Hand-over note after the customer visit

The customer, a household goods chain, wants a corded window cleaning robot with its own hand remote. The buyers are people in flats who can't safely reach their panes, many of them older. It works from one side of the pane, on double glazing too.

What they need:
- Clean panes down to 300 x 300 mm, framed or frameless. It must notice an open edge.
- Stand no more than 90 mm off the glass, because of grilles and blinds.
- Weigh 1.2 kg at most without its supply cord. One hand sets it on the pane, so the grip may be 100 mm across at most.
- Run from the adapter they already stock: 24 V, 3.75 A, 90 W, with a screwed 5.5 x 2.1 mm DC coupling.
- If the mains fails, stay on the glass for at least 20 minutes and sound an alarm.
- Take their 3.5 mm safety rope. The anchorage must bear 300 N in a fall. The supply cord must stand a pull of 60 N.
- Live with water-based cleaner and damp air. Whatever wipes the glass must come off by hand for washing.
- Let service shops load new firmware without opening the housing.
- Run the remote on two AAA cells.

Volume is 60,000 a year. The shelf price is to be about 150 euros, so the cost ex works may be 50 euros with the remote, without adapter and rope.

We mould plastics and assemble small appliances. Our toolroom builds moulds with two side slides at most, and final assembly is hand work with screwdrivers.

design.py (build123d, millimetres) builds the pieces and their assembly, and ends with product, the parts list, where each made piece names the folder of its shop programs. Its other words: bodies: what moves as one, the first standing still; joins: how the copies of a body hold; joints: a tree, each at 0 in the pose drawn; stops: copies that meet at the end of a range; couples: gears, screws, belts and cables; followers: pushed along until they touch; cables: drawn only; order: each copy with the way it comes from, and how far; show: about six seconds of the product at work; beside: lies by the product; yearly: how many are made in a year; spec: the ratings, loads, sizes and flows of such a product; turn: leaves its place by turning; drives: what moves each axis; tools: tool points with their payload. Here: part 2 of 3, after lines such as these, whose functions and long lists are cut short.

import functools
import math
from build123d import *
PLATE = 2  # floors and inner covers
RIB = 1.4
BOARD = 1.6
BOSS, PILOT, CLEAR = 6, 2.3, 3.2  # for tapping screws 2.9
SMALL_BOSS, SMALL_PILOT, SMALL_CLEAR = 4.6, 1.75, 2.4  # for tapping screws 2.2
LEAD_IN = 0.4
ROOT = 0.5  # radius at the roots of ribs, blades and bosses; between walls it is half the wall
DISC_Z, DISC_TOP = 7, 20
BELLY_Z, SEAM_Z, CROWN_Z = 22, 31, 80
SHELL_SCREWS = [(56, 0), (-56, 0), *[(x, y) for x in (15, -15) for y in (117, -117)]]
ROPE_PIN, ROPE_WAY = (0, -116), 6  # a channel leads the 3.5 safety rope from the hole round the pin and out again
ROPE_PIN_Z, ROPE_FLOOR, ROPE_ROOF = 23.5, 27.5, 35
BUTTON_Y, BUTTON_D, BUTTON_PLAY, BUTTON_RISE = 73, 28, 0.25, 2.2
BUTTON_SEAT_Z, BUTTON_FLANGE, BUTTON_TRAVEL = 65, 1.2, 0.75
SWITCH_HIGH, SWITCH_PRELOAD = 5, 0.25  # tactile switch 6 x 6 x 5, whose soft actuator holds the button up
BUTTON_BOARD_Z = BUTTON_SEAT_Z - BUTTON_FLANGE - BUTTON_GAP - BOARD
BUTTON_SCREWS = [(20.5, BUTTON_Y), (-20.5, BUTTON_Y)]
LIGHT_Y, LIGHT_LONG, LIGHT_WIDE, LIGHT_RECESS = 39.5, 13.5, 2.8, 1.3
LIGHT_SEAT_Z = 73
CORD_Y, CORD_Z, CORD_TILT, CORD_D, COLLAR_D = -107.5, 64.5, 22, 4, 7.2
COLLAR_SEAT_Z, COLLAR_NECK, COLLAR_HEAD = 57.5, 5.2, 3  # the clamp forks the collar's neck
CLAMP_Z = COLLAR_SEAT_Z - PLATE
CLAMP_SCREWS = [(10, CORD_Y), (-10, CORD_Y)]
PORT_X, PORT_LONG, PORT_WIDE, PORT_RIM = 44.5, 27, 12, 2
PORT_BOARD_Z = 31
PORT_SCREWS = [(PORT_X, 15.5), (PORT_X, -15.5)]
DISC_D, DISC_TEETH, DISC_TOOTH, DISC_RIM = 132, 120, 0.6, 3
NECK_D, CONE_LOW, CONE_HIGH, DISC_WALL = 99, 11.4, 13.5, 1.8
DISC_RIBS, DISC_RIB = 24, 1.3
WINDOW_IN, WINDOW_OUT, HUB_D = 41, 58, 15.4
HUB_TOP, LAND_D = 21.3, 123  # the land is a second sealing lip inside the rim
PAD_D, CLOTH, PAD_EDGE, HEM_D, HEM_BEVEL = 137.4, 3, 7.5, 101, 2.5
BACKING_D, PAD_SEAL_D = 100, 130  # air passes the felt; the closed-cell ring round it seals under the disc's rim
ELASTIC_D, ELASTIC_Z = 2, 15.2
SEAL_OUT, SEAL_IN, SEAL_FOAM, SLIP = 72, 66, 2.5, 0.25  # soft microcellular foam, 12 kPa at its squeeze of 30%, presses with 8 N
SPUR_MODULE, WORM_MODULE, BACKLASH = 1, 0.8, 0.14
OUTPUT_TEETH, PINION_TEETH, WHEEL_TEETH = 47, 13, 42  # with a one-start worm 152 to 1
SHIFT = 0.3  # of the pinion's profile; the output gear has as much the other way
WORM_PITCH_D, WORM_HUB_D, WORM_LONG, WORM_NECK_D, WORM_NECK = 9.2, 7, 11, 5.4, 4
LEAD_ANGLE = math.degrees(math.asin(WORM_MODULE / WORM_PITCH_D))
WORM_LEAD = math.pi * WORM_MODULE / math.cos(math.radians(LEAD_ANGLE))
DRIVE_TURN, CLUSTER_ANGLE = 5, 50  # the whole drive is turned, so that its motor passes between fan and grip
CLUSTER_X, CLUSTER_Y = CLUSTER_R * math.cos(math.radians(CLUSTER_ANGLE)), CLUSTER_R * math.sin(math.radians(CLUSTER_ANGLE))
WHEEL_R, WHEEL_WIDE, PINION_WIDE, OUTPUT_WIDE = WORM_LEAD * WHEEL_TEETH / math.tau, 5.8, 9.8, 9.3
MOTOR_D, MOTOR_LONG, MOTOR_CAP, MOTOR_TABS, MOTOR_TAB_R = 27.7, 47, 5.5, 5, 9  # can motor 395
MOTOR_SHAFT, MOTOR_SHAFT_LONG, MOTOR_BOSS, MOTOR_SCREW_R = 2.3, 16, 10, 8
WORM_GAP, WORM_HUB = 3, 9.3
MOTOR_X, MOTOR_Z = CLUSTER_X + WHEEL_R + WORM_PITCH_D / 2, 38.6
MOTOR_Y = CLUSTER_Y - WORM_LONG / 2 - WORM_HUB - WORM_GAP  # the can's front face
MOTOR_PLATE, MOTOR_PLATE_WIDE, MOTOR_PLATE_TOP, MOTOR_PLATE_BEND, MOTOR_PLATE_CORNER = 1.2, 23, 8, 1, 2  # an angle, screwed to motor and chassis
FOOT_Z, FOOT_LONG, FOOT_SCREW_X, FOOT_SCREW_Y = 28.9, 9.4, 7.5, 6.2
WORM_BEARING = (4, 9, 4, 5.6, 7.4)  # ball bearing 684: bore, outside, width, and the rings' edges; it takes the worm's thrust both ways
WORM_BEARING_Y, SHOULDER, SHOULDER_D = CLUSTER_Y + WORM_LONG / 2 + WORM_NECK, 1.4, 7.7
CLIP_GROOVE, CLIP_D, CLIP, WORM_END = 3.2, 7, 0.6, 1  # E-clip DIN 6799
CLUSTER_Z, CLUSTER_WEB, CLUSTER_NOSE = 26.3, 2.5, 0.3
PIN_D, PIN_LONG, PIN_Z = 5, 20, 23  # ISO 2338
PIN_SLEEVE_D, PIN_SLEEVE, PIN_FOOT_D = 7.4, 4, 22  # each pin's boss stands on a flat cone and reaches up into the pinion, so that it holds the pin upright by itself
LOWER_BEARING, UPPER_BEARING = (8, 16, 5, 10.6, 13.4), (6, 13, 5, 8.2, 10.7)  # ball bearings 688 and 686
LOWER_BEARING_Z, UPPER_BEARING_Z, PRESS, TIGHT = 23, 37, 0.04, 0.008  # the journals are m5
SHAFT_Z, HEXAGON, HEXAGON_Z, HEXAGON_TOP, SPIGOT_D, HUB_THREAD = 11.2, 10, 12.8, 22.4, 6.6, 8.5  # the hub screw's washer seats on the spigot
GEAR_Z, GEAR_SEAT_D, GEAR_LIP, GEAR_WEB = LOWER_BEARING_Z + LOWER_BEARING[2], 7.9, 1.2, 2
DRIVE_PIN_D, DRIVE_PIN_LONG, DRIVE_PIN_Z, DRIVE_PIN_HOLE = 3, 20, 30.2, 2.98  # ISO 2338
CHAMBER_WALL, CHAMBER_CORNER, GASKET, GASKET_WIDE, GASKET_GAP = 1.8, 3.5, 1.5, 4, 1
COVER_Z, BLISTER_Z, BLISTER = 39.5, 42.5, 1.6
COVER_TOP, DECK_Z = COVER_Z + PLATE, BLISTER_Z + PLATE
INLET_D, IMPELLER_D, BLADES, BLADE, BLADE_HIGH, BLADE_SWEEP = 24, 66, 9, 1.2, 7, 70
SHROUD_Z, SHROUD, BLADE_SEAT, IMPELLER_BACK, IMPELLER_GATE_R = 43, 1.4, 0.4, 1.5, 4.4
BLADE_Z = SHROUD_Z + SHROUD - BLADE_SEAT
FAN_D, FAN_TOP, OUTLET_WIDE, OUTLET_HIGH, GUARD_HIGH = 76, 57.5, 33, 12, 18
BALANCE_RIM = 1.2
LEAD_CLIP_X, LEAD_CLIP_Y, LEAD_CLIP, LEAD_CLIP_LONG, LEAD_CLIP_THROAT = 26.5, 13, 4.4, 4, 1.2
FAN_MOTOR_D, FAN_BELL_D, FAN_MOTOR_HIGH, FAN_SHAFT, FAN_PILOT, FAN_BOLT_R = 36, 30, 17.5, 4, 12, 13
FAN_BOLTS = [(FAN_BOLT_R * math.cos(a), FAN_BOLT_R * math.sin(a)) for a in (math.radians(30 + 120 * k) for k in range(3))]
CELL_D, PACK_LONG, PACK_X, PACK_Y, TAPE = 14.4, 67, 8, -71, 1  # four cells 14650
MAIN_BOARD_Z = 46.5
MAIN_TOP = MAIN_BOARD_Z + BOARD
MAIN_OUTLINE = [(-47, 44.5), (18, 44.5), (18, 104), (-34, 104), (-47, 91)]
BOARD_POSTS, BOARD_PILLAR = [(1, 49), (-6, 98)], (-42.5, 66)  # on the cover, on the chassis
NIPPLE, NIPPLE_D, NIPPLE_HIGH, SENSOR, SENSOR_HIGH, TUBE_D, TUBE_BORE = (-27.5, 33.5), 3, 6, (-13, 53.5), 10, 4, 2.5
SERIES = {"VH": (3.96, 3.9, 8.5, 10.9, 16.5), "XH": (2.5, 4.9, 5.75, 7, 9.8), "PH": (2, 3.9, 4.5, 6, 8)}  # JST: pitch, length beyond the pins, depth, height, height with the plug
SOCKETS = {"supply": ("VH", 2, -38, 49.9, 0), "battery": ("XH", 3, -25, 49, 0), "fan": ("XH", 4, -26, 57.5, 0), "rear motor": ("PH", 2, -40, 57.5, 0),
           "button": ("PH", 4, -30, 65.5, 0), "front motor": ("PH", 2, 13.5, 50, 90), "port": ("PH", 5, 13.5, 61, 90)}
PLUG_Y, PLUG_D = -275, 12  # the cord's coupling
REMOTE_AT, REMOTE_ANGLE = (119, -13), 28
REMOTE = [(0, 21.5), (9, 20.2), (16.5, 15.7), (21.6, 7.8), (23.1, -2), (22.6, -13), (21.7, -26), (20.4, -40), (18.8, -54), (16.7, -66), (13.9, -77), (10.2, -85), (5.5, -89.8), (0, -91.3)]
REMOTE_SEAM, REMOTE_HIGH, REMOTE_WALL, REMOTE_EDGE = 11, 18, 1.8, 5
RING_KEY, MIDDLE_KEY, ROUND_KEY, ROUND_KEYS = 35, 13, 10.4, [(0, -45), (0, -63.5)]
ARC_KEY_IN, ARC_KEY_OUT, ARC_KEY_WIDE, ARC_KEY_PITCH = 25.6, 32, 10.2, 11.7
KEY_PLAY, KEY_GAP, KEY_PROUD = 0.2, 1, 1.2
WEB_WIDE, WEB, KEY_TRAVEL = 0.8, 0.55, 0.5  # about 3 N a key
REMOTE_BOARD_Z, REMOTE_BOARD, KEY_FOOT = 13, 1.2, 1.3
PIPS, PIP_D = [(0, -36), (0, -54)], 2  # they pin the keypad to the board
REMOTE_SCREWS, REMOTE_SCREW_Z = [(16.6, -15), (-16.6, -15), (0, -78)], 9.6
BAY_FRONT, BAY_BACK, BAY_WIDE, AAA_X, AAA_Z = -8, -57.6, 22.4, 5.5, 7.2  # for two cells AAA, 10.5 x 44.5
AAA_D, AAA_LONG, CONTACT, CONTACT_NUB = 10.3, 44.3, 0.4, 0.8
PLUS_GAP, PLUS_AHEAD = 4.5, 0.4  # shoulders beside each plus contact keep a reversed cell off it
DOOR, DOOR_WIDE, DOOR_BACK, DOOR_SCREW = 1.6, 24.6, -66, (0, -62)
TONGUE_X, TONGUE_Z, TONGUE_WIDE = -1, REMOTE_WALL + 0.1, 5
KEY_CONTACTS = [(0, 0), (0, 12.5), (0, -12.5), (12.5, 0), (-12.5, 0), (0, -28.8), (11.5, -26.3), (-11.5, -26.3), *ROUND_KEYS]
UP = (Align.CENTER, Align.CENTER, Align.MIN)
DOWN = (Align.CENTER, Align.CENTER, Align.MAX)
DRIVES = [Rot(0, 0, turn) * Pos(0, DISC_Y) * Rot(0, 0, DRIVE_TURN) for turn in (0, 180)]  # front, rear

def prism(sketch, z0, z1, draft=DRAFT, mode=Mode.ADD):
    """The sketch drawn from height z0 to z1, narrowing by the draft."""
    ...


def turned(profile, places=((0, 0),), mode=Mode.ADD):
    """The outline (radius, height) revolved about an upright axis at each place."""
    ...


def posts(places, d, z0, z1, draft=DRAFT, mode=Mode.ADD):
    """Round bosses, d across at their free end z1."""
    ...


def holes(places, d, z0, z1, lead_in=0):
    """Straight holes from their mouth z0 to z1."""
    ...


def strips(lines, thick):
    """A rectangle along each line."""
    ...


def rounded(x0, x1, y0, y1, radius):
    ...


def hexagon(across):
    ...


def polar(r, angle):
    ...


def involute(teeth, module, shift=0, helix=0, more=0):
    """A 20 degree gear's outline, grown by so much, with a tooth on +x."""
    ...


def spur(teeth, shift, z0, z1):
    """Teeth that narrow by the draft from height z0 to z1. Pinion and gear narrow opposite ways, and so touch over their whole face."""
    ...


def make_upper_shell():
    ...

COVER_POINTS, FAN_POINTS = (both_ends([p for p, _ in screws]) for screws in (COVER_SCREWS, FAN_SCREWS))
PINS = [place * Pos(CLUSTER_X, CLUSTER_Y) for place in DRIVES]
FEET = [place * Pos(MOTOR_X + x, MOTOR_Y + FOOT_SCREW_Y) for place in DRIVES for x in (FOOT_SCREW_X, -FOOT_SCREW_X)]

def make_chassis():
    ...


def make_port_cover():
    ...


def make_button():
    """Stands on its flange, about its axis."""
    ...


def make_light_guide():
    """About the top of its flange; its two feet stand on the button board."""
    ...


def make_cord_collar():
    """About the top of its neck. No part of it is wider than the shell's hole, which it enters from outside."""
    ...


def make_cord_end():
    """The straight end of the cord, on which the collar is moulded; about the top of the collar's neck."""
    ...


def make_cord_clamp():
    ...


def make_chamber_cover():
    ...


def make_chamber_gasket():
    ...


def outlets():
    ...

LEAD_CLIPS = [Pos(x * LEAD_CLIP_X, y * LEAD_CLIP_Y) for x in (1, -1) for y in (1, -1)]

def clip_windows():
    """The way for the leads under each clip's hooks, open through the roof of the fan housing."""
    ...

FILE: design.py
def make_fan_housing():
    high, r = FAN_TOP - COVER_TOP, FAN_D / 2
    with BuildPart() as housing:
        Cone(r, r - 0.3, high, align=UP)
        fillet(housing.edges().group_by(Axis.Z)[-1], 4)
        with BuildSketch():
            for x, y in FAN_POINTS:
                with Locations(Rot(0, 0, math.degrees(math.atan2(y, x))) * Pos(math.hypot(x, y) - 3, 0)):
                    SlotCenterToCenter(6, BOSS + 1.4)
        extrude(amount=PLATE)
        with BuildPart(mode=Mode.SUBTRACT) as room:
            Cone(r - PLATE, r - PLATE - 0.25, high - PLATE, align=UP)
            fillet(room.edges().group_by(Axis.Z)[-1], 2)
        add(outlets(), mode=Mode.SUBTRACT)
        with BuildPart():  # a slotted guard reaches up to the crown and keeps the leads off the motor's bell; its own leave by the gap
            turned([(FAN_MOTOR_D / 2 + more, z) for more, z in ((0.3, high), (1.9, high), (1.7, high + GUARD_HIGH), (0.5, high + GUARD_HIGH))])
            prism(rounded(-8.5, -0.3, 12, 24, 1), high + GUARD_HIGH + 1, high, draft=1, mode=Mode.SUBTRACT)
            prism(strips([(polar(12, a), polar(24, a)) for a in (math.radians(148 + 45 * k) for k in range(7))], 3.6), high + GUARD_HIGH + 1, high + 4, draft=1, mode=Mode.SUBTRACT)
        for place in LEAD_CLIPS:
            prism(place * strips([((0, -LEAD_CLIP_LONG / 2), (0, LEAD_CLIP_LONG / 2))], LEAD_CLIP + 2.8), high - 0.5, high + LEAD_CLIP + 1.2)
            prism(place * strips([((0, -LEAD_CLIP_LONG), (0, LEAD_CLIP_LONG))], LEAD_CLIP_THROAT + 0.6), high + LEAD_CLIP + 1.2, high + LEAD_CLIP, draft=14, mode=Mode.SUBTRACT)
        add(clip_windows(), mode=Mode.SUBTRACT)
        holes([(0, 0)], FAN_PILOT + 0.1, high, high - PLATE, LEAD_IN)
        holes(FAN_BOLTS, 2.8, high, high - PLATE)
        holes(FAN_POINTS, CLEAR, PLATE, 0)
    return housing.part


def blades(more=0):
    with BuildSketch() as blade:
        inner, outer, sweep = INLET_D / 2 + 3, IMPELLER_D / 2 - 1.6, math.radians(BLADE_SWEEP)
        with BuildLine(mode=Mode.PRIVATE) as camber:
            ThreePointArc(polar(inner, 0), polar((inner + outer) / 2, sweep * 0.56), polar(outer, sweep))
        SlotArc(camber.edges()[0], BLADE + 2 * more)
    return Sketch([blade.sketch.face().rotate(Axis.Z, 360 * k / BLADES) for k in range(BLADES)])


def make_impeller():
    """Stands on the tips of its blades. Welded and pressed on its motor, it is balanced to G6.3 by trimming the rim on its back."""
    top = BLADE_HIGH + IMPELLER_BACK
    with BuildPart() as impeller:
        turned([(0, 1), (FAN_SHAFT / 2 + 1.8, 1), (FAN_SHAFT / 2 + 2, BLADE_HIGH - 1.5), (FAN_SHAFT / 2 + 3.5, BLADE_HIGH), (IMPELLER_D / 2, BLADE_HIGH), (IMPELLER_D / 2, top), (0, top)])
        for r in (IMPELLER_GATE_R, IMPELLER_D / 2 - 1.5):  # the ring that takes the gate, and the rim
            turned([(r - 0.9, top), (r + 0.9, top), (r + 0.8, top + BALANCE_RIM), (r - 0.8, top + BALANCE_RIM)])
        prism(blades(), BLADE_HIGH, 0)
        fillet(impeller.edges(Select.LAST).group_by(Axis.Z)[-1], ROOT)
        holes([(0, 0)], FAN_SHAFT - PRESS, top, 1, LEAD_IN)
    return impeller.part


def make_impeller_shroud():
    eye = INLET_D / 2 + 2
    with BuildPart() as shroud:
        turned([(eye, -0.9), (eye + 1.2, -0.9), (eye + 1.8, 0), (IMPELLER_D / 2, 0), (IMPELLER_D / 2, SHROUD), (eye, SHROUD)])
        prism(blades(-0.03), SHROUD, SHROUD - BLADE_SEAT, draft=0, mode=Mode.SUBTRACT)
    return shroud.part


def make_fan_motor():  # base with driver, bearing tube and wound stator
    with BuildPart() as motor:
        Cylinder(FAN_MOTOR_D / 2, 4.5, align=UP)
        Cylinder(FAN_PILOT / 2, PLATE, align=DOWN)
        Cylinder(5, FAN_MOTOR_HIGH - 2.5, align=UP)
        with Locations((0, 0, 6.5)):
            Cylinder(FAN_BELL_D / 2 - 3, 7.5, align=UP)
            with PolarLocations(FAN_BELL_D / 2 - 5, 9):
                Box(6, 1.5, 7.5, align=UP, mode=Mode.SUBTRACT)
        Cylinder(FAN_SHAFT / 2 + 0.02, 60, mode=Mode.SUBTRACT)
        holes(FAN_BOLTS, 2.5, 0, 4)
    return motor.part


def make_fan_rotor():  # bell with magnets and shaft
    r, top, seat = FAN_BELL_D / 2, FAN_MOTOR_HIGH, BLADE_Z + BLADE_HIGH + IMPELLER_BACK - FAN_TOP
    with BuildPart() as rotor:
        turned([(0, BLADE_Z + 1 - FAN_TOP), (FAN_SHAFT / 2 - 0.3, BLADE_Z + 1 - FAN_TOP), (FAN_SHAFT / 2, BLADE_Z + 1.3 - FAN_TOP), (FAN_SHAFT / 2, top - 2.45), (4, top - 2.45), (4, top - 1.2),
                (r - 2.6, top - 1.2), (r - 2.6, 5.5), (r, 5.5), (r, top - 1), (r - 1, top), (0, top)])
        posts([(0, 0)], FAN_SHAFT + 2, seat, seat + 2.5, draft=0)  # the impeller stops on this collar
        with Locations((0, 0, top)):
            with PolarLocations(r - 6.5, 6):
                Cylinder(2.2, 3, mode=Mode.SUBTRACT)
    return rotor.part


# Disc drive

MOTOR_SCREWS, MOTOR_SCREW_HOLE = [(0, MOTOR_SCREW_R), (0, -MOTOR_SCREW_R)], 2.8


def make_drive_motor():
    with BuildPart() as motor:
        Cylinder(MOTOR_D / 2, MOTOR_LONG - MOTOR_CAP, align=DOWN)
        fillet(motor.edges().group_by(Axis.Z)[-1], 0.9)
        Cylinder(MOTOR_D / 2 - 0.5, MOTOR_LONG, align=DOWN)
        Cylinder(MOTOR_BOSS / 2, 2, align=UP)
        with Locations((0, 0, -MOTOR_LONG)):
            Cylinder(MOTOR_BOSS / 2, MOTOR_TABS / 2, align=DOWN)
            with GridLocations(2 * MOTOR_TAB_R, 1, 2, 1):
                Box(0.4, 2.8, MOTOR_TABS, align=DOWN)
        Cylinder(MOTOR_SHAFT / 2 + 0.02, 6, mode=Mode.SUBTRACT)
        holes(MOTOR_SCREWS, 2.5, 0, -3.4)
    return motor.part


def make_drive_motor_shaft():
    with BuildPart() as shaft:
        turned([(0, -2.9), (MOTOR_SHAFT / 2, -2.9), (MOTOR_SHAFT / 2, MOTOR_SHAFT_LONG - 0.2), (MOTOR_SHAFT / 2 - 0.2, MOTOR_SHAFT_LONG), (0, MOTOR_SHAFT_LONG)])
    return shaft.part


def make_motor_plate():
    """About the motor's axis; its foot lies toward +x."""
    half, drop, t = MOTOR_PLATE_WIDE / 2, MOTOR_Z - FOOT_Z, MOTOR_PLATE
    with BuildPart() as plate:
        with BuildSketch(Plane.XZ) as section:
            Polygon((-MOTOR_PLATE_TOP, 0), (drop, 0), (drop, FOOT_LONG), (drop - t, FOOT_LONG), (drop - t, t), (-MOTOR_PLATE_TOP, t), align=None)
            fillet(section.vertices().sort_by_distance((drop, 0))[0], MOTOR_PLATE_BEND + t)
            fillet(section.vertices().sort_by_distance((drop - t, t))[0], MOTOR_PLATE_BEND)
        extrude(amount=half, both=True)
        fillet([*plate.edges().filter_by(Axis.Z).group_by(Axis.X)[0], *plate.edges().filter_by(Axis.X).group_by(Axis.Z)[-1]], MOTOR_PLATE_CORNER)
        holes([(0, 0)], MOTOR_BOSS + 0.1, 0, t)
        holes(MOTOR_SCREWS, MOTOR_SCREW_HOLE, 0, t)
        holes([Pos(drop, y, FOOT_SCREW_Y) * Rot(0, -90, 0) for y in (FOOT_SCREW_X, -FOOT_SCREW_X)], SMALL_CLEAR, 0, t)
    return plate.part

WORM_TIP_R, WORM_ROOT_R = WORM_PITCH_D / 2 + WORM_MODULE, WORM_PITCH_D / 2 - 1.25 * WORM_MODULE
WORM_ROOT_WIDE = WORM_LEAD / 2 + BACKLASH / 2 - 2.5 * WORM_MODULE * math.tan(math.radians(20))
WORM_BORE, WORM_DRILL, WORM_BORE_DEEP = MOTOR_SHAFT - 0.02, 2.15, MOTOR_SHAFT_LONG - WORM_GAP + 0.5
WORM_JOURNAL, CLIP_SLOT = WORM_BEARING[0] + 0.005, CLIP + 0.05  # the journal is k5


def make_worm():
    """About the middle of its right-hand thread, whose groove crosses +x at z = 0."""
    end, flare = WORM_LONG / 2, (WORM_TIP_R + 0.1 - WORM_ROOT_R) * math.tan(math.radians(20))
    shoulder, r = end + WORM_NECK, WORM_JOURNAL / 2
    slot = shoulder + WORM_BEARING[2]
    tip, mouth = slot + CLIP_SLOT + WORM_END, -end - WORM_HUB
    section = Face(Wire.make_polygon([(WORM_ROOT_R, 0, -WORM_ROOT_WIDE / 2), (WORM_TIP_R + 0.1, 0, -WORM_ROOT_WIDE / 2 - flare),
                                      (WORM_TIP_R + 0.1, 0, WORM_ROOT_WIDE / 2 + flare), (WORM_ROOT_R, 0, WORM_ROOT_WIDE / 2)]))
    groove = Solid.sweep(section, Edge.make_helix(WORM_LEAD, WORM_LEAD, WORM_PITCH_D / 2), is_frenet=True)
    with BuildPart() as worm:
        Cylinder(WORM_TIP_R, WORM_LONG, rotation=(0, 0, 90))
        chamfer(worm.edges().filter_by(GeomType.CIRCLE), 1)
        for k in range(-3, 3):
            add(groove.moved(Pos(0, 0, k * WORM_LEAD)), mode=Mode.SUBTRACT)
        turned([(0, -end), (WORM_HUB_D / 2, -end), (WORM_HUB_D / 2, mouth + LEAD_IN), (WORM_HUB_D / 2 - LEAD_IN, mouth), (0, mouth)])
        turned([(0, end), (WORM_NECK_D / 2, end), (WORM_NECK_D / 2, shoulder), (r, shoulder), (r, slot), (CLIP_GROOVE / 2, slot), (CLIP_GROOVE / 2, slot + CLIP_SLOT),
                (r, slot + CLIP_SLOT), (r, tip - 0.3), (r - 0.3, tip), (0, tip)])
        holes([(0, 0)], WORM_BORE, mouth, mouth + WORM_BORE_DEEP, 0.3)
        holes([(0, 0)], WORM_DRILL, mouth, mouth + WORM_BORE_DEEP + 0.6)
    return worm.part


def make_worm_clip():
    with BuildPart() as clip:
        with BuildSketch():
            Circle(CLIP_D / 2)
            Circle(CLIP_GROOVE / 2, mode=Mode.SUBTRACT)
            Rectangle(CLIP_D, 0.85 * CLIP_GROOVE, align=(Align.MIN, Align.CENTER), mode=Mode.SUBTRACT)
        extrude(amount=CLIP)
    return clip.part


def make_cluster_gear(teeth=True):
    """The pinion is moulded; the wheel's right-hand helical teeth are hobbed into its blank."""
    top, web, rim = PINION_WIDE + WHEEL_WIDE, PINION_WIDE + CLUSTER_WEB, WHEEL_R - 3.1
    twist = math.degrees(math.tan(math.radians(LEAD_ANGLE)) / WHEEL_R)
    with BuildPart() as gear:
        spur(PINION_TEETH, SHIFT, PINION_WIDE, 0)
        if teeth:
            loft([involute(WHEEL_TEETH, WORM_MODULE, helix=LEAD_ANGLE).moved(Pos(0, 0, z) * Rot(0, 0, twist * (CLUSTER_Z + z - MOTOR_Z))) for z in (PINION_WIDE, top)], ruled=True)
        else:
            posts([(0, 0)], 2 * (WHEEL_R + WORM_MODULE), PINION_WIDE, top, draft=0)
        turned([(0, top), (0, web), (rim - 0.1, web), (rim + 0.1, top)], mode=Mode.SUBTRACT)
        posts([(0, 0)], PIN_D + 4, web, web + CLUSTER_NOSE, draft=0)
        holes([(0, 0)], PIN_D + 0.2, PIN_SLEEVE + 0.3, top, LEAD_IN)
        posts([(0, 0)], PIN_SLEEVE_D + 0.4, 0, PIN_SLEEVE + 0.3, mode=Mode.SUBTRACT)  # room for the pin's boss
    return gear.part


def make_output_gear():
    """About the underside of its hub, which lies between the two bearings' inner rings. The drive pin lies in the slot under its web."""
    low, rim, hub, top = CLUSTER_Z - GEAR_Z, SPUR_MODULE * OUTPUT_TEETH / 2 - 4.2, GEAR_SEAT_D / 2 + 2.4, UPPER_BEARING_Z - GEAR_Z
    high, web = low + OUTPUT_WIDE, DRIVE_PIN_Z + DRIVE_PIN_D / 2 + 0.1 - GEAR_Z
    with BuildPart() as gear:
        spur(OUTPUT_TEETH, -SHIFT, low, high)
        turned([(0, low), (rim, low), (rim - 0.2, web), (hub, web), (hub - 0.1, 0.6), (LOWER_BEARING[3] / 2, 0.6), (LOWER_BEARING[3] / 2, 0), (0, 0)], mode=Mode.SUBTRACT)
        turned([(hub, high), (rim, high), (rim - 0.2, web + GEAR_WEB), (hub + 0.1, web + GEAR_WEB)], mode=Mode.SUBTRACT)
        turned([(0, high), (hub, high), (hub, top - 0.5), (UPPER_BEARING[3] / 2, top - 0.5), (UPPER_BEARING[3] / 2, top), (0, top)])
        prism(rounded(-DRIVE_PIN_LONG / 2 - 2, DRIVE_PIN_LONG / 2 + 2, -DRIVE_PIN_D / 2 - 2.2, DRIVE_PIN_D / 2 + 2.2, 2), web, 0.7)
        prism(strips([((-DRIVE_PIN_LONG / 2 - 0.2, 0), (DRIVE_PIN_LONG / 2 + 0.2, 0))], DRIVE_PIN_D + 0.02), 0, web, draft=0, mode=Mode.SUBTRACT)
        holes([(0, 0)], GEAR_SEAT_D + 0.15, 0, top - GEAR_LIP, 0.3)
        holes([(0, 0)], UPPER_BEARING[0] + 0.2, 0, top)
    return gear.part


SHAFT_LONG = UPPER_BEARING_Z + UPPER_BEARING[2] + 0.3 - SHAFT_Z
LOWER_JOURNAL, UPPER_JOURNAL = LOWER_BEARING[0] + TIGHT, UPPER_BEARING[0] + TIGHT
SHAFT_STEPS = [z - SHAFT_Z for z in (HEXAGON_Z, HEXAGON_TOP, LOWER_BEARING_Z, GEAR_Z, UPPER_BEARING_Z - GEAR_LIP - 0.2)]
SHAFT_LAND = HEXAGON - 0.2


def make_output_shaft():
    """From hexagon bar: spigot, hexagon for the disc, a land for the lower bearing, its journal, the gear's seat and the upper journal."""
    spigot, head, land, low, high = SHAFT_STEPS
    corner = HEXAGON / math.sqrt(3)
    with BuildPart() as shaft:
        turned([(0, 0), (SPIGOT_D / 2 - 0.2, 0), (SPIGOT_D / 2, 0.2), (SPIGOT_D / 2, spigot), (SHAFT_LAND / 2, spigot), (corner + 0.1, spigot + 0.6), (corner + 0.1, head), (SHAFT_LAND / 2, head),
                (SHAFT_LAND / 2, land), (LOWER_JOURNAL / 2, land), (LOWER_JOURNAL / 2, low), (GEAR_SEAT_D / 2, low), (GEAR_SEAT_D / 2, high - LEAD_IN), (GEAR_SEAT_D / 2 - LEAD_IN, high),
                (UPPER_JOURNAL / 2, high), (UPPER_JOURNAL / 2, SHAFT_LONG - LEAD_IN), (UPPER_JOURNAL / 2 - LEAD_IN, SHAFT_LONG), (0, SHAFT_LONG)])
        prism(hexagon(HEXAGON), 0, SHAFT_LONG, draft=0, mode=Mode.INTERSECT)
        holes([Pos(0, 0, DRIVE_PIN_Z - SHAFT_Z) * Rot(0, 90, 0)], DRIVE_PIN_HOLE, -GEAR_SEAT_D, GEAR_SEAT_D)
        turned([(0, 0), (2, 0), (2, HUB_THREAD), (1.65, HUB_THREAD), (1.65, HUB_THREAD + 1.5), (0, HUB_THREAD + 2.5)], mode=Mode.SUBTRACT)  # M4
    return shaft.part


def make_bearing_inner(bore, outside, wide, inner_edge, outer_edge):
    with BuildPart() as ring:
        turned([(bore / 2, 0), (inner_edge / 2, 0), (inner_edge / 2, wide), (bore / 2, wide)])
    return ring.part


def make_bearing_outer(bore, outside, wide, inner_edge, outer_edge):
    r, edge, shield = outside / 2, outer_edge / 2, inner_edge / 2 + 0.05
    with BuildPart() as ring:
        turned([(edge, 0), (r, 0), (r, wide), (edge, wide), (edge, wide - 0.3), (shield, wide - 0.3), (shield, 0.3), (edge, 0.3)])
    return ring.part


def make_pin(d, long):
    with BuildPart() as pin:
        Cylinder(d / 2, long, align=UP)
        chamfer(pin.edges().filter_by(GeomType.CIRCLE), d / 10)
    return pin.part


def disc_inside(more):
    """The outline of the room under the disc, grown by so much."""
    r, neck = DISC_D / 2 - DISC_TOOTH - DISC_WALL + more, NECK_D / 2 - DISC_WALL + more
    return [(r, DISC_Z), (r - 0.1, CONE_LOW - DISC_WALL + more), (neck, CONE_HIGH - DISC_WALL + more), (neck - 0.2, DISC_TOP - DISC_WALL + more)]


@functools.cache
def make_disc():
    root, neck, hub, land = DISC_D / 2 - DISC_TOOTH, NECK_D / 2, HUB_D / 2, LAND_D / 2
    step, pitch = math.tau / DISC_RIBS, math.tau / DISC_TEETH
    with BuildPart() as ribs:
        for k in range(DISC_RIBS):
            prism(strips([(polar(WINDOW_OUT / 2 + 0.3 if k % 2 else HUB_D / 2 - 1, k * step), polar(root, k * step))], DISC_RIB + 0.2), DISC_TOP, DISC_Z, draft=0.55)
        turned([(0, DISC_Z), *disc_inside(1.2), (0, DISC_TOP - DISC_WALL + 1.2)], mode=Mode.INTERSECT)
    with BuildSketch() as windows:
        Circle(WINDOW_OUT / 2)
        Circle(WINDOW_IN / 2, mode=Mode.SUBTRACT)
        with PolarLocations(0, DISC_RIBS // 4, angular_range=180):
            Rectangle(DISC_D, 2.6, mode=Mode.SUBTRACT)
    with BuildSketch() as rim:
        Polygon(*[polar(r, (k + part) * pitch) for k in range(DISC_TEETH) for r, part in ((DISC_D / 2, 0), (root, 0.3), (root, 0.7))], align=None)
        Circle(root - 1, mode=Mode.SUBTRACT)
    with BuildSketch(Plane.XZ) as section:
        Polygon(*disc_inside(0), (hub + 0.15, DISC_TOP - DISC_WALL), (hub, DISC_Z), (hub - 2.2, DISC_Z), (hub - 2.3, SHAFT_Z), (SPIGOT_D / 2 + 0.1, SHAFT_Z), (SPIGOT_D / 2 + 0.1, HUB_TOP),
                (hub, HUB_TOP), (hub + 0.1, DISC_TOP), (neck - 0.2, DISC_TOP), (neck, CONE_HIGH), (root - 0.4, CONE_LOW), (root - 0.2, DISC_Z + DISC_RIM), (root - 0.2, DISC_Z), align=None)
        _, brim, knee, shoulder = disc_inside(0)
        fillet([section.vertices().sort_by_distance(corner)[0] for corner in (brim, shoulder, (hub, DISC_TOP - DISC_WALL), (neck, CONE_HIGH))], DISC_WALL / 2)
        fillet(section.vertices().sort_by_distance(knee)[0], 1.5 * DISC_WALL)
    with BuildPart() as disc:
        revolve(section.sketch, Axis.Z)
        add(ribs.part)
        fillet([e for e in disc.edges(Select.NEW) if e.center().Z > DISC_Z + 0.1], ROOT)
        turned([(land - RIB / 2, DISC_Z), (land + RIB / 2, DISC_Z), (land + RIB / 2 + 0.1, CONE_LOW - 0.6), (land - RIB / 2 - 0.1, CONE_LOW - 0.6)])
        prism(windows.sketch, DISC_TOP - DISC_WALL - ROOT, DISC_TOP, draft=0, mode=Mode.SUBTRACT)
        prism(rim.sketch, DISC_Z, DISC_Z + DISC_RIM, draft=0)
        with BuildPart():  # ridges under the pad's hem, and lugs round the neck
            prism(strips([(polar(neck - 0.5, k * step), polar(root - 2, k * step)) for k in range(DISC_RIBS)], DISC_RIB), CONE_LOW - 0.5, CONE_HIGH + 1, draft=0)
            turned([(neck - 1, CONE_HIGH - 0.5), (root, CONE_LOW - 0.6), (root, CONE_LOW + 0.3), (neck - 1, CONE_HIGH + 0.7)], mode=Mode.INTERSECT)
        prism(strips([(polar(neck - 1, (k + 0.5) * step), polar(neck + 0.6, (k + 0.5) * step)) for k in range(0, DISC_RIBS, 2)], 2), CONE_HIGH - 0.5, DISC_TOP - 0.3)
        prism(hexagon(HEXAGON + 0.06), HEXAGON_Z, HUB_TOP, draft=0, mode=Mode.SUBTRACT)
    return disc.part


def pad_section(inset):
    """Half of the pad's section, that far inside its outer face."""
    r, top = PAD_D / 2, CONE_HIGH + CLOTH
    with BuildSketch(Plane.XZ) as section:
        Polygon((0, inset), (r - inset, inset), (r - inset, top - inset), (0, top - inset), align=None)
        fillet(section.vertices().group_by(Axis.X)[-1], PAD_EDGE - inset)
    return section.sketch


def make_pad():  # cut round, and gathered by the elastic that is sewn into its hem; drawn as one formed cloth
    with BuildPart() as pad:
        revolve(pad_section(0), Axis.Z)
        revolve(pad_section(CLOTH), Axis.Z, mode=Mode.SUBTRACT)
        turned([(0, CONE_HIGH), (HEM_D / 2 + HEM_BEVEL, CONE_HIGH), (HEM_D / 2, CONE_HIGH + CLOTH), (0, CONE_HIGH + CLOTH)], mode=Mode.SUBTRACT)
    return pad.part


def make_pad_elastic():  # stretched round the lugs of the disc's neck
    with BuildPart() as elastic:
        Torus(NECK_D / 2 + 0.5 + ELASTIC_D / 2, ELASTIC_D / 2)
    return elastic.part


def make_pad_backing():
    with BuildPart() as backing:
        Cylinder(BACKING_D / 2, DISC_Z - CLOTH, align=UP)
    return backing.part


def flat_ring(thick, outer=SEAL_OUT, inner=SEAL_IN):
    with BuildPart() as ring:
        with BuildSketch():
            Circle(outer / 2)
            Circle(inner / 2, mode=Mode.SUBTRACT)
        extrude(amount=thick)
    return ring.part


def make_pad_seal():
    return flat_ring(DISC_Z - CLOTH, PAD_SEAL_D, BACKING_D)


def make_seal_ring():
    return flat_ring(SEAL_FOAM)


def make_slip_ring():  # cut from film that comes with a PTFE face, which runs on the disc with a friction of 0.15; drawn as one layer
    return flat_ring(SLIP)


# Boards, battery and wiring

def board(outline, screws, d, thick=BOARD):
    with BuildPart() as bare:
        with BuildSketch() as plan:
            Polygon(*outline, align=None)
            fillet(plan.vertices(), BOARD_CORNER)
            with Locations(*screws):
                Circle(d / 2, mode=Mode.SUBTRACT)
        extrude(amount=thick, dir=(0, 0, 1))
    return bare.part


BOARD_CORNER = 1.5
MAIN_SCREWS = [*BOARD_POSTS, BOARD_PILLAR]
BUTTON_OUTLINE = [(-7.5, LIGHT_Y - 8), (7.5, LIGHT_Y - 8), (7.5, BUTTON_Y - 7), (24.5, BUTTON_Y - 7), (24.5, BUTTON_Y + 7), (-24.5, BUTTON_Y + 7), (-24.5, BUTTON_Y - 7), (-7.5, BUTTON_Y - 7)]
BUTTON_WIRES = [(-4.6, 47 + 2 * k) for k in range(4)]
PORT_OUTLINE = [(33.5, -18.5), (50, -18.5), (50, 18.5), (33.5, 18.5)]
PORT_WIRES = [(39.5 + 2 * k, 9) for k in range(5)]


def make_main_board():
    series, ways, x, y, _ = SOCKETS["supply"]
    with BuildPart() as main:
        add(board(MAIN_OUTLINE, MAIN_SCREWS, CLEAR))
        holes([(x + (k - (ways - 1) / 2) * SERIES[series][0], y) for k in range(ways)], 1.7, 0, BOARD)  # the supply socket's pins
    return main.part


def make_button_board():
    return board(BUTTON_OUTLINE, BUTTON_SCREWS, SMALL_CLEAR)


def make_port_board():
    """Drawn parts up; it is fitted turned over about x."""
    return board(PORT_OUTLINE, PORT_SCREWS, SMALL_CLEAR)


def make_socket(series, ways):
    pitch, ends, deep, high, _ = SERIES[series]
    long = pitch * (ways - 1) + ends
    with BuildPart() as socket:
        Box(long, deep, high, align=UP)
        with Locations((0, 0, 1.8)):
            Box(long - 1.4, deep - 1.4, high, align=UP, mode=Mode.SUBTRACT)
            with Locations((0, -deep / 2)):
                Box(1.6, 2, high, align=UP, mode=Mode.SUBTRACT)  # keyway
    return socket.part


def make_plug(series, ways):
    pitch, ends, deep, high, mated = SERIES[series]
    long = pitch * (ways - 1) + ends
    with BuildPart() as plug:
        with Locations((0, 0, 1.8)):
            Box(long - 1.4 + 2 * PRESS, deep - 1.4, high - 1.8, align=UP)
            with Locations((0, 0.5 - deep / 2)):
                Box(1.4, 1, high - 1.8, align=UP)  # key
        with Locations((0, 0, mated)):
            Box(long - 0.2, deep - 1.4, mated - high, align=DOWN)
            with GridLocations(pitch, 1, ways, 1):
                Box(pitch - 0.6, 1.8, 1, align=DOWN, mode=Mode.SUBTRACT)
    return plug.part


def make_switch_body():
    with BuildPart() as body:
        Box(6, 6, 3.5, align=UP)
        with GridLocations(7.4, 4.5, 2, 2):
            Box(1.6, 0.7, 0.3, align=UP)
        holes([(0, 0)], 3.7, 3.5, 1.5)
    return body.part


def make_switch_plunger():
    with BuildPart() as plunger:
        top = SWITCH_HIGH - SWITCH_PRELOAD
        turned([(0, 2.6), (1.75, 2.6), (1.75, top - 0.15), (1.6, top), (0, top)])
    return plunger.part


def make_pressure_sensor():
    with BuildPart() as sensor:
        Box(7, 7, 3.5, align=UP)
        Cylinder(NIPPLE_D / 2, SENSOR_HIGH, align=UP)
        holes([(0, 0)], 1.1, SENSOR_HIGH, 2)
    return sensor.part


def make_pressure_tube():  # stretched over its nipples
    span, top = math.dist(NIPPLE, SENSOR), MAIN_TOP + SENSOR_HIGH + 0.2 - COVER_TOP
    with BuildPart() as tube:
        with BuildLine(Plane.XZ) as way:
            Line((0, 0.5), (0, top))
            ThreePointArc((0, top), (span / 2, top + span / 2), (span, top))
            Line((span, top), (span, top - 6))
        with BuildSketch(Plane.XY.offset(0.5)):
            Circle(TUBE_D / 2)
            Circle(TUBE_BORE / 2, mode=Mode.SUBTRACT)
        sweep(path=way.line)
    return tube.part


def make_battery_pack():  # four cells and their protection board in a shrink sleeve
    with BuildPart() as pack:
        with BuildSketch(Plane.YZ):
            with Locations((0, CELL_D / 2)):
                SlotOverall(4 * CELL_D, CELL_D)
        extrude(amount=PACK_LONG / 2, both=True)
        fillet(pack.faces().filter_by(Axis.X).edges(), 1.5)
    return pack.part


def make_battery_tape():
    with BuildPart() as tape:
        prism(rounded(-20, 20, -19, 19, 6), 0, TAPE, draft=0)
    return tape.part


def make_coupling():  # DC 5.5 x 2.1 with a screwed ring
    r = PLUG_D / 2
    with BuildPart() as plug:
        turned([(0, 0), (2.6, 0), (3.6, 10), (r - 1, 11), (r - 1, 26), (r, 26), (r, 36), (r - 1.5, 36), (r - 1.5, 30), (2.75, 30), (2.75, 39.5), (1.05, 39.5), (1.05, 30), (0, 30)])
    return plug.part


def make_screw(d, long, head, high, tip):
    """A pan head with a cross recess; tip is the length of a tapping screw's point."""
    with BuildPart() as screw:
        turned([(0, -long), (0.1 * d if tip else 0.38 * d, -long), (d / 2, -long + (tip or 0.12 * d)), (d / 2, 0), (head / 2, 0), (head / 2, 0.5 * high), (0.33 * head, high), (0, high)])
        with Locations((0, 0, high)):
            with PolarLocations(0, 2, angular_range=180):
                Box(0.5 * head, 0.12 * head, 0.55 * high, align=DOWN, mode=Mode.SUBTRACT)
    return screw.part


def make_hub_washer():
    with BuildPart() as washer:
        turned([(2.15, 0), (4.5, 0), (4.5, 0.8), (2.15, 0.8)])
    return washer.part


# Remote

def remote_line(inset, z=0):
    loop = [Vector(*p) for p in REMOTE + [(-x, y) for x, y in REMOTE[-2:0:-1]]][::-1]
    curve = Edge.make_spline(loop, periodic=True)
    points = [curve.position_at(t) + Vector(0, 0, 1).cross(curve.tangent_at(t)) * inset + Vector(0, 0, z) for t in ((k + 0.5) / 48 for k in range(48))]
    return Wire([Edge.make_spline(points, periodic=True, parameters=list(range(49)))])


@functools.cache
def remote_half(inset, face_z):
    """The body of the upper or lower half, from the seam to its flat face, that far inside the skin."""
    way, edge = math.copysign(1, face_z - REMOTE_SEAM), REMOTE_EDGE - inset
    return Solid.make_loft([remote_line(inset + edge * (1 - math.cos(t)), REMOTE_SEAM + (face_z - way * inset - REMOTE_SEAM) * math.sin(t) / math.sin(math.radians(85)))
                            for t in map(math.radians, (0, 15, 30, 45, 60, 73, 85))])


def keys(more):
    with BuildSketch() as plan:
        Circle(ARC_KEY_OUT + more)
        Circle(ARC_KEY_IN - more, mode=Mode.SUBTRACT)
        add(strips([((k * ARC_KEY_PITCH, 0), (k * ARC_KEY_PITCH, -2 * ARC_KEY_OUT)) for k in (-1, 0, 1)], ARC_KEY_WIDE + 2 * more), mode=Mode.INTERSECT)
        fillet(plan.vertices(), 0.6 + more)
        Circle(RING_KEY / 2 + more)
        with Locations(*ROUND_KEYS):
            Circle(ROUND_KEY / 2 + more)
    return plan.sketch


def key_mat():
    with BuildSketch() as mat:
        Polygon(*REMOTE_OUTLINE, align=None)
        fillet(mat.vertices(), BOARD_CORNER)
        add(keys(WEB_WIDE + 0.6))
        with Locations(*REMOTE_SCREWS):
            Circle(SMALL_BOSS / 2 + 0.2, mode=Mode.SUBTRACT)
    return mat.sketch


@functools.cache
def make_remote_top():
    with BuildPart() as top:
        add(remote_half(0, REMOTE_HIGH))
        add(remote_half(REMOTE_WALL, REMOTE_HIGH), mode=Mode.SUBTRACT)
        prism(key_mat(), REMOTE_BOARD_Z, REMOTE_BOARD_Z + REMOTE_BOARD + KEY_FOOT, draft=0, mode=Mode.SUBTRACT)  # a ledge holds the mat's rim on the board
        with BuildPart():
            posts(REMOTE_SCREWS, SMALL_BOSS, REMOTE_HIGH, REMOTE_SEAM)
            add(remote_half(REMOTE_WALL / 2, REMOTE_HIGH), mode=Mode.INTERSECT)
        prism(keys(KEY_PLAY), REMOTE_HIGH, REMOTE_SEAM + 1, draft=0, mode=Mode.SUBTRACT)
        holes(REMOTE_SCREWS, SMALL_PILOT, REMOTE_SEAM, REMOTE_HIGH - 1.3, 0.3)
    return top.part


def door_outline(more):
    return rounded(-DOOR_WIDE / 2 - more, DOOR_WIDE / 2 + more, DOOR_BACK - more, BAY_FRONT - KEY_PLAY + more, 2.5 + more)


@functools.cache
def make_remote_bottom():
    side, root = BAY_WIDE / 2, REMOTE_WALL - 0.6
    with BuildPart() as inside:
        prism(rounded(-DOOR_WIDE / 2 - 1.4, DOOR_WIDE / 2 + 1.4, DOOR_BACK - 1.4, BAY_FRONT - 2, 2), root, DOOR + 1.3, draft=0)  # the door's ledge
        prism(strips([((way * (side + 0.8), -21), (way * (side + 0.8), BAY_BACK + 2)) for way in (1, -1)] + [((-side + 1.5, BAY_BACK - 0.8), (side - 1.5, BAY_BACK - 0.8))]
                     + [((TONGUE_X + way * (TONGUE_WIDE / 2 + 0.2), BAY_FRONT + 0.8), (way * (side - 0.5), BAY_FRONT + 0.8)) for way in (1, -1)] + [((-9, 13), (9, 13))], RIB + 0.2), root, REMOTE_BOARD_Z)
        posts([DOOR_SCREW], SMALL_BOSS, root, DOOR + 7)
        prism(strips([(DOOR_SCREW, (0, BAY_BACK - 0.8))], 3), root, DOOR + 6)
        posts(REMOTE_SCREWS, 7, root, REMOTE_SEAM)
        prism(strips([((x, y), (math.copysign(22, x), y)) for x, y in REMOTE_SCREWS[:2]], 4.6), root, REMOTE_SEAM - 0.5)
        with BuildPart(mode=Mode.INTERSECT):
            add(remote_half(REMOTE_WALL / 2, 0))
            prism(Face(remote_line(REMOTE_WALL / 2)), REMOTE_SEAM, REMOTE_HIGH, draft=0)
    with BuildPart() as bottom:
        add(remote_half(0, 0))
        add(remote_half(REMOTE_WALL, 0), mode=Mode.SUBTRACT)
        add(inside.part)
        prism(door_outline(KEY_PLAY), -1, DOOR, draft=0, mode=Mode.SUBTRACT)
        prism(rounded(-side, side, BAY_BACK, BAY_FRONT, 1.5), 0, DOOR + 1.3, draft=0, mode=Mode.SUBTRACT)
        prism(strips([((x, y + way * 0.5), (x, y - way * (CONTACT + CONTACT_NUB + PLUS_AHEAD + 0.06))) for way, y in ((1, BAY_FRONT), (-1, BAY_BACK))
                      for x in (way * AAA_X + (PLUS_GAP + RIB) / 2, way * AAA_X - (PLUS_GAP + RIB) / 2)], RIB), DOOR + 0.1, REMOTE_SEAM)  # the plus contacts' shoulders
        posts(REMOTE_SCREWS, 4.5, -1, REMOTE_SCREW_Z, mode=Mode.SUBTRACT)
        holes(REMOTE_SCREWS, SMALL_CLEAR, REMOTE_SEAM, REMOTE_SCREW_Z)
        holes([DOOR_SCREW], SMALL_PILOT, DOOR, DOOR + 7)
    return bottom.part


def make_remote_door():
    with BuildPart() as door:
        prism(door_outline(0), 0, DOOR, draft=0)
        prism(strips([((TONGUE_X, BAY_FRONT - 2.2), (TONGUE_X, BAY_FRONT - KEY_PLAY))], TONGUE_WIDE), DOOR, TONGUE_Z + 1, draft=0)
        prism(strips([((TONGUE_X, BAY_FRONT - 2.2), (TONGUE_X, BAY_FRONT + 1.5))], TONGUE_WIDE), TONGUE_Z, TONGUE_Z + 1, draft=0)
        ends = [(way * AAA_X, y, way * side > 0) for way in (1, -1) for side, y in ((1, BAY_FRONT - 8), (-1, BAY_BACK + 8))]
        prism(strips([((x - 2.5, y), (x + 2.5, y)) for x, y, _ in ends] + [((x, y - 2.5), (x, y + 2.5)) for x, y, plus in ends if plus], 1),
              DOOR, DOOR - 0.3, draft=0, mode=Mode.SUBTRACT)  # the cells' poles, on its inner face
        turned([(0, 0), (2.2, 0), (SMALL_CLEAR / 2, 1), (SMALL_CLEAR / 2, DOOR), (0, DOOR)], [DOOR_SCREW], Mode.SUBTRACT)
    return door.part


def make_door_screw():  # countersunk, 2.2 x 6.5
    with BuildPart() as screw:
        turned([(0, -6.5), (0.2, -6.5), (1.1, -4.8), (1.1, -1.1), (2.2, 0), (0, 0)])
        with PolarLocations(0, 2, angular_range=180):
            Box(2.1, 0.5, 0.8, align=DOWN, mode=Mode.SUBTRACT)
    return screw.part


REMOTE_OUTLINE = [(0, 18.6), (-9, 17), (-16.5, 10.5), (-19, 0), (-19, -10.5), (-13.4, -11.6), (-13.4, -18.4), (-19, -19.6), (-17.9, -36), (-13, -66), (-8, -73.5)]
REMOTE_OUTLINE += [(-x, y) for x, y in REMOTE_OUTLINE[:0:-1]]


def make_remote_board():
    return board(REMOTE_OUTLINE, PIPS, PIP_D, REMOTE_BOARD)


def make_keypad():
    top = REMOTE_HIGH + KEY_PROUD - REMOTE_BOARD_Z - REMOTE_BOARD
    with BuildSketch() as hollows:
        add(keys(WEB_WIDE))
        with Locations(*REMOTE_SCREWS):
            Circle(SMALL_BOSS / 2 + 0.8, mode=Mode.SUBTRACT)
    with BuildPart() as keypad:
        prism(keys(0), KEY_FOOT, top, draft=0)
        turned([(MIDDLE_KEY / 2, KEY_FOOT), (MIDDLE_KEY / 2 + KEY_GAP, KEY_FOOT), (MIDDLE_KEY / 2 + KEY_GAP, top), (MIDDLE_KEY / 2, top)], mode=Mode.SUBTRACT)
        fillet(keypad.edges().group_by(Axis.Z)[-1], 0.4)
        prism(key_mat(), 0, KEY_FOOT, draft=0)
        prism(hollows.sketch, 0, KEY_FOOT - WEB, draft=0, mode=Mode.SUBTRACT)  # leaves a web that springs each key back
        posts(KEY_CONTACTS, 3.6, KEY_FOOT - 0.4, KEY_TRAVEL)  # their faces are carbon pills, moulded in
        turned([(0, 0), (PIP_D / 2 + 0.15, 0), (PIP_D / 2 + 0.15, 0.3 - REMOTE_BOARD), (PIP_D / 2 - 0.2, -REMOTE_BOARD), (0, -REMOTE_BOARD)], PIPS)
    return keypad.part


def make_cell():  # AAA
    r = AAA_D / 2
    with BuildPart() as cell:
        turned([(0, 0), (r - 0.4, 0), (r, 0.5), (r, AAA_LONG - 1.7), (r - 0.4, AAA_LONG - 1.2), (1.85, AAA_LONG - 1.2), (1.85, AAA_LONG), (0, AAA_LONG)])
    return cell.part


def make_contact(reach):
    """A plate with a solder foot toward +y, and a nub or a conical spring that reaches so far."""
    half, base, tip = (4, 3.4, 1.8) if reach > 2 else (PLUS_GAP / 2 - 0.1, 2, 1.5)
    with BuildPart() as contact:
        with BuildSketch():
            Polygon((-half, -3.8), (half, -3.8), (half, REMOTE_BOARD_Z - AAA_Z), (-half, REMOTE_BOARD_Z - AAA_Z), align=None)
        extrude(amount=CONTACT)
        with Locations((0, REMOTE_BOARD_Z - AAA_Z, 0)):
            Box(4, 0.3, 3, align=(Align.CENTER, Align.MAX, Align.MIN))
        turned([(base, CONTACT), (tip, CONTACT + reach), (0, CONTACT + reach), (0, CONTACT + reach - 0.4), (tip - 0.4, CONTACT + reach - 0.4), (base - 0.4, CONTACT)])
    return contact.part


SPRING_REACH = BAY_FRONT - BAY_BACK - 2 * CONTACT - CONTACT_NUB - AAA_LONG  # a wire spring 6 long when free, drawn as a cone at its fitted length

# Places
OVER = Rot(180, 0, 0)
IN_MESH = Rot(0, 0, CLUSTER_ANGLE)
MOTORS = [place * Plane((MOTOR_X, MOTOR_Y, MOTOR_Z), x_dir=(0, 0, -1), z_dir=(0, 1, 0)).location for place in DRIVES]
WORM_TURN = 90 - (CLUSTER_ANGLE * WHEEL_TEETH) % 360  # puts the groove on a tooth of the wheel
TUBE_TURN = math.degrees(math.atan2(SENSOR[1] - NIPPLE[1], SENSOR[0] - NIPPLE[0]))
AT_SOCKET = {name: Pos(x, y, MAIN_TOP) * Rot(0, 0, turn) for name, (_, _, x, y, turn) in SOCKETS.items()}
AT_REMOTE = Pos(*REMOTE_AT) * Rot(0, 0, REMOTE_ANGLE)
BAYS = [AT_REMOTE * Pos(0, (BAY_FRONT + BAY_BACK) / 2, AAA_Z) * Rot(0, 0, turn) * Pos(AAA_X, 0) for turn in (0, 180)]
BAY_HALF = (BAY_FRONT - BAY_BACK) / 2

if __name__ == "__main__":
    screw, long_screw, small_screw = make_screw(2.9, 9.5, 5.5, 2.4, 2.3), make_screw(2.9, 13, 5.5, 2.4, 2.3), make_screw(2.2, 6.5, 4.2, 1.8, 1.8)
    motor_screw, fan_screw, hub_screw = make_screw(2.5, 4, 5, 2.1, 0), make_screw(2.5, 5, 5, 2.1, 0), make_screw(4, 8, 8, 3.1, 0)
    motor, motor_shaft, motor_plate, worm = make_drive_motor(), make_drive_motor_shaft(), make_motor_plate(), make_worm()
    cluster, output_gear, shaft, washer, clip = make_cluster_gear(), make_output_gear(), make_output_shaft(), make_hub_washer(), make_worm_clip()
    pin, drive_pin = make_pin(PIN_D, PIN_LONG), make_pin(DRIVE_PIN_D, DRIVE_PIN_LONG)
    (inner, outer), (top_inner, top_outer), (worm_inner, worm_outer) = ((make_bearing_inner(*b), make_bearing_outer(*b)) for b in (LOWER_BEARING, UPPER_BEARING, WORM_BEARING))
    disc, pad, backing, seal, slip = make_disc(), make_pad(), make_pad_backing(), make_seal_ring(), make_slip_ring()
    pad_seal, elastic = make_pad_seal(), make_pad_elastic()
    cell, plus, minus = make_cell(), make_contact(CONTACT_NUB), make_contact(SPRING_REACH)
    socket, plug = ({name: make(*row[:2]) for name, row in SOCKETS.items()} for make in (make_socket, make_plug))
    worm_ends = [place * Pos(0, 0, WORM_BEARING_Y - MOTOR_Y) for place in MOTORS]
    at_switch = Pos(0, BUTTON_Y, BUTTON_BOARD_Z + BOARD)
    assembly = Compound(children=[
        Location() * make_chassis(),  # Chassis-1
        Location() * make_upper_shell(),  # Upper shell-1
        *[Pos(x, y, SEAM_Z - 0.2) * OVER * screw for x, y in SHELL_SCREWS],  # Shell screw
        Pos(0, BUTTON_Y, BUTTON_SEAT_Z - BUTTON_FLANGE) * make_button(),  # Button-1
        Pos(0, LIGHT_Y, LIGHT_SEAT_Z) * make_light_guide(),  # Light guide-1
        Pos(0, 0, BUTTON_BOARD_Z) * make_button_board(),  # Button board-1
        at_switch * make_switch_body(),  # Switch body-1
        at_switch * make_switch_plunger(),  # Switch plunger-1
        *[Pos(x, y, BUTTON_BOARD_Z) * OVER * small_screw for x, y in BUTTON_SCREWS],  # Button board screw
        Pos(0, CORD_Y, COLLAR_SEAT_Z) * make_cord_collar(),  # Cord collar-1
        Pos(0, CORD_Y, COLLAR_SEAT_Z) * make_cord_end(),  # Cord end-1
        Pos(0, CORD_Y, CLAMP_Z) * make_cord_clamp(),  # Cord clamp-1
        *[Pos(x, y, CLAMP_Z) * OVER * small_screw for x, y in CLAMP_SCREWS],  # Clamp screw
        Pos(0, PLUG_Y, PLUG_D / 2) * Rot(90, 0, 0) * make_coupling(),  # Cord coupling-1
        Pos(PORT_X, 0, BELLY_Z) * make_port_cover(),  # Port cover-1
        Pos(0, 0, PORT_BOARD_Z + BOARD) * OVER * make_port_board(),  # Port board-1
        *[Pos(x, y, PORT_BOARD_Z + BOARD) * small_screw for x, y in PORT_SCREWS],  # Port board screw
        *[place * motor for place in MOTORS],  # Drive motor
        *[place * motor_shaft for place in MOTORS],  # Drive motor shaft
        *[place * motor_plate for place in MOTORS],  # Motor plate
        *[place * Pos(x, y, MOTOR_PLATE) * motor_screw for place in MOTORS for x, y in MOTOR_SCREWS],  # Motor screw
        *[place * Pos(0, 0, FOOT_Z + MOTOR_PLATE) * small_screw for place in FEET],  # Motor plate screw
        *[place * Pos(0, 0, CLUSTER_Y - MOTOR_Y) * Rot(0, 0, WORM_TURN) * worm for place in MOTORS],  # Worm
        *[place * worm_inner for place in worm_ends],  # Worm bearing inner ring
        *[place * worm_outer for place in worm_ends],  # Worm bearing outer ring
        *[place * Pos(0, 0, WORM_BEARING[2]) * clip for place in worm_ends],  # Worm clip
        *[place * Pos(0, 0, PIN_Z) * pin for place in PINS],  # Gear pin
        Pos(*ROPE_PIN, ROPE_PIN_Z) * pin,  # Rope pin-1
        *[place * Pos(0, 0, CLUSTER_Z) * IN_MESH * cluster for place in PINS],  # Cluster gear
        *[place * Pos(0, 0, GEAR_Z) * IN_MESH * output_gear for place in DRIVES],  # Output gear
        *[place * Pos(0, 0, SHAFT_Z) * IN_MESH * shaft for place in DRIVES],  # Output shaft
        *[place * IN_MESH * Pos(-DRIVE_PIN_LONG / 2, 0, DRIVE_PIN_Z) * Rot(0, 90, 0) * drive_pin for place in DRIVES],  # Drive pin
        *[place * Pos(0, 0, LOWER_BEARING_Z) * inner for place in DRIVES],  # Bearing inner ring
        *[place * Pos(0, 0, LOWER_BEARING_Z) * outer for place in DRIVES],  # Bearing outer ring
        *[place * Pos(0, 0, UPPER_BEARING_Z) * top_inner for place in DRIVES],  # Top bearing inner ring
        *[place * Pos(0, 0, UPPER_BEARING_Z) * top_outer for place in DRIVES],  # Top bearing outer ring
        *[place * IN_MESH * disc for place in DRIVES],  # Disc
        *[place * Pos(0, 0, SHAFT_Z) * OVER * washer for place in DRIVES],  # Hub washer
        *[place * Pos(0, 0, SHAFT_Z - 0.8) * OVER * hub_screw for place in DRIVES],  # Hub screw
        *[place * Pos(0, 0, DISC_TOP + SLIP) * seal for place in DRIVES],  # Seal ring
        *[place * Pos(0, 0, DISC_TOP) * slip for place in DRIVES],  # Slip ring
        *[place * pad for place in DRIVES],  # Pad
        *[place * Pos(0, 0, ELASTIC_Z) * elastic for place in DRIVES],  # Pad elastic
        *[place * Pos(0, 0, CLOTH) * backing for place in DRIVES],  # Pad backing
        *[place * Pos(0, 0, CLOTH) * pad_seal for place in DRIVES],  # Pad seal
        Pos(0, 0, COVER_Z - GASKET) * make_chamber_gasket(),  # Chamber gasket-1
        Location() * make_chamber_cover(),  # Chamber cover-1
        *[Pos(x, y, COVER_TOP) * screw for x, y in COVER_POINTS],  # Cover screw
        Pos(0, 0, COVER_TOP) * make_fan_housing(),  # Fan housing-1
        *[Pos(x, y, COVER_TOP + PLATE) * long_screw for x, y in FAN_POINTS],  # Fan housing screw
        Pos(0, 0, FAN_TOP) * make_fan_motor(),  # Fan motor-1
        Pos(0, 0, FAN_TOP) * make_fan_rotor(),  # Fan rotor-1
        *[Pos(x, y, FAN_TOP - PLATE) * OVER * fan_screw for x, y in FAN_BOLTS],  # Fan motor screw
        Pos(0, 0, BLADE_Z) * make_impeller(),  # Impeller-1
        Pos(0, 0, SHROUD_Z) * make_impeller_shroud(),  # Impeller shroud-1
        Pos(PACK_X, PACK_Y, DECK_Z) * make_battery_tape(),  # Battery tape-1
        Pos(PACK_X, PACK_Y, DECK_Z + TAPE) * make_battery_pack(),  # Battery pack-1
        Pos(0, 0, MAIN_BOARD_Z) * make_main_board(),  # Main board-1
        *[Pos(x, y, MAIN_TOP) * screw for x, y in MAIN_SCREWS],  # Main board screw
        Pos(*SENSOR, MAIN_TOP) * make_pressure_sensor(),  # Pressure sensor-1
        Pos(*NIPPLE, COVER_TOP) * Rot(0, 0, TUBE_TURN) * make_pressure_tube(),  # Pressure tube-1
        AT_SOCKET["supply"] * socket["supply"],  # Supply socket-1
        AT_SOCKET["supply"] * plug["supply"],  # Supply plug-1
        AT_SOCKET["battery"] * socket["battery"],  # Battery socket-1
        AT_SOCKET["battery"] * plug["battery"],  # Battery plug-1
        AT_SOCKET["fan"] * socket["fan"],  # Fan socket-1
        AT_SOCKET["fan"] * plug["fan"],  # Fan plug-1
        *[AT_SOCKET[name] * socket["front motor"] for name in ("front motor", "rear motor")],  # Motor socket
        *[AT_SOCKET[name] * plug["front motor"] for name in ("front motor", "rear motor")],  # Motor plug
        AT_SOCKET["button"] * socket["button"],  # Button socket-1
        AT_SOCKET["button"] * plug["button"],  # Button plug-1
        AT_SOCKET["port"] * socket["port"],  # Port socket-1
        AT_SOCKET["port"] * plug["port"],  # Port plug-1
        AT_REMOTE * make_remote_bottom(),  # Remote bottom-1
        AT_REMOTE * make_remote_top(),  # Remote top-1
        AT_REMOTE * make_remote_door(),  # Remote door-1
        AT_REMOTE * Pos(*DOOR_SCREW) * OVER * make_door_screw(),  # Door screw-1
        AT_REMOTE * Pos(0, 0, REMOTE_BOARD_Z) * make_remote_board(),  # Remote board-1
        AT_REMOTE * Pos(0, 0, REMOTE_BOARD_Z + REMOTE_BOARD) * make_keypad(),  # Keypad-1
        *[AT_REMOTE * Pos(x, y, REMOTE_SCREW_Z) * OVER * small_screw for x, y in REMOTE_SCREWS],  # Remote screw
        *[bay * Pos(0, CONTACT + SPRING_REACH - BAY_HALF) * Rot(-90, 0, 0) * cell for bay in BAYS],  # Cell
        *[bay * Pos(0, BAY_HALF) * Rot(90, 0, 0) * plus for bay in BAYS],  # Plus contact
        *[bay * Rot(0, 0, 180) * Pos(0, BAY_HALF) * Rot(90, 0, 0) * minus for bay in BAYS],  # Minus contact
    ])


def copies(name, *numbers):
    return [f"{name}-{n}" for n in numbers or (1,)]


def every(name, count):
    return copies(name, *range(1, count + 1))


def made(folder, material, finish, **more):
    return {"folder": folder, "material": material, "finish": finish, **more}


def bought(name, material, finish, grams, **more):
    return {"bought": name, "material": material, "finish": finish, "grams": grams, **more}


def tapped(places, d, pitch, deep):
    return [{"male": False, "d": d, "pitch": pitch, "from": [x, y, 0], "to": [x, y, deep]} for x, y in places]


def put(names, way=(0, 0, 1), travel=30):
    return {"put": names, "from": list(way), "travel": travel}


def wire(d, colour, corners):
    """A lead along straight runs, with a bend at each corner."""
    points = [Vector(*c) for c in corners]
    ways = [(b - a).normalized() for a, b in zip(points, points[1:])]
    through = [(points[0], ways[0])]
    for corner, before, after in zip(points[1:], ways, ways[1:]):
        reach = max(4 * d * math.tan(math.radians(before.get_angle(after)) / 2), 0.8)
        through += [(corner - before * reach, before), (corner + after * reach, after)]
    through.append((points[-1], ways[-1]))
    return {"d": d, "finish": f"{colour} plastic", "through": [["body", [round(v, 2) for v in p], [round(v, 3) for v in t]] for p, t in through]}


def harness(socket, d, colours, starts, way, rise):
    """Leads from their own starts, bundled along one way, and down into a plug on the main board."""
    series, ways = SOCKETS[socket][:2]
    pitch, top = SERIES[series][0], SERIES[series][4]
    leads = []
    for k, (colour, start) in enumerate(zip(colours, starts)):
        side, high = polar(0.75 * d, math.tau * k / len(colours))
        pin = (AT_SOCKET[socket] * Pos((k - (ways - 1) / 2) * pitch, 0, top - 1)).position
        leads.append(wire(d, colour, [*start, *[(x + side, y, z + high) for x, y, z in way], (pin.X, pin.Y, rise + high), tuple(pin)]))
    return leads


def motor_leads(place):
    """From the two tabs of a drive motor, past its tail and inward over the can."""
    tab = -MOTOR_LONG - MOTOR_TABS + 1
    runs = [[(-MOTOR_TAB_R - 0.5, 1, tab), (-MOTOR_TAB_R - 1, 8, tab + 1)],
            [(MOTOR_TAB_R - 0.2, 0, tab), (2, 0, tab), (-6.5, 5, tab), (-9, 10, tab + 2.5)]]
    return [[tuple((place * Pos(*p)).position) for p in run] for run in runs]


def in_drive(place, x, y, z):
    return [round(v, 3) for v in (place * Pos(x, y, z)).position]


def along(place, x, y, z):
    """A direction of that place."""
    return [round(v, 5) for v in (place * Pos(x, y, z)).position - place.position]


WHITE, BLACK, NYLON = "white plastic", "black plastic", "#efe9d8 plastic"
DRIVE_MOTOR = "small brushed DC motor 395, 24 V, 11000 rpm, rated 15 mN m at 9350 rpm and 0.85 A"
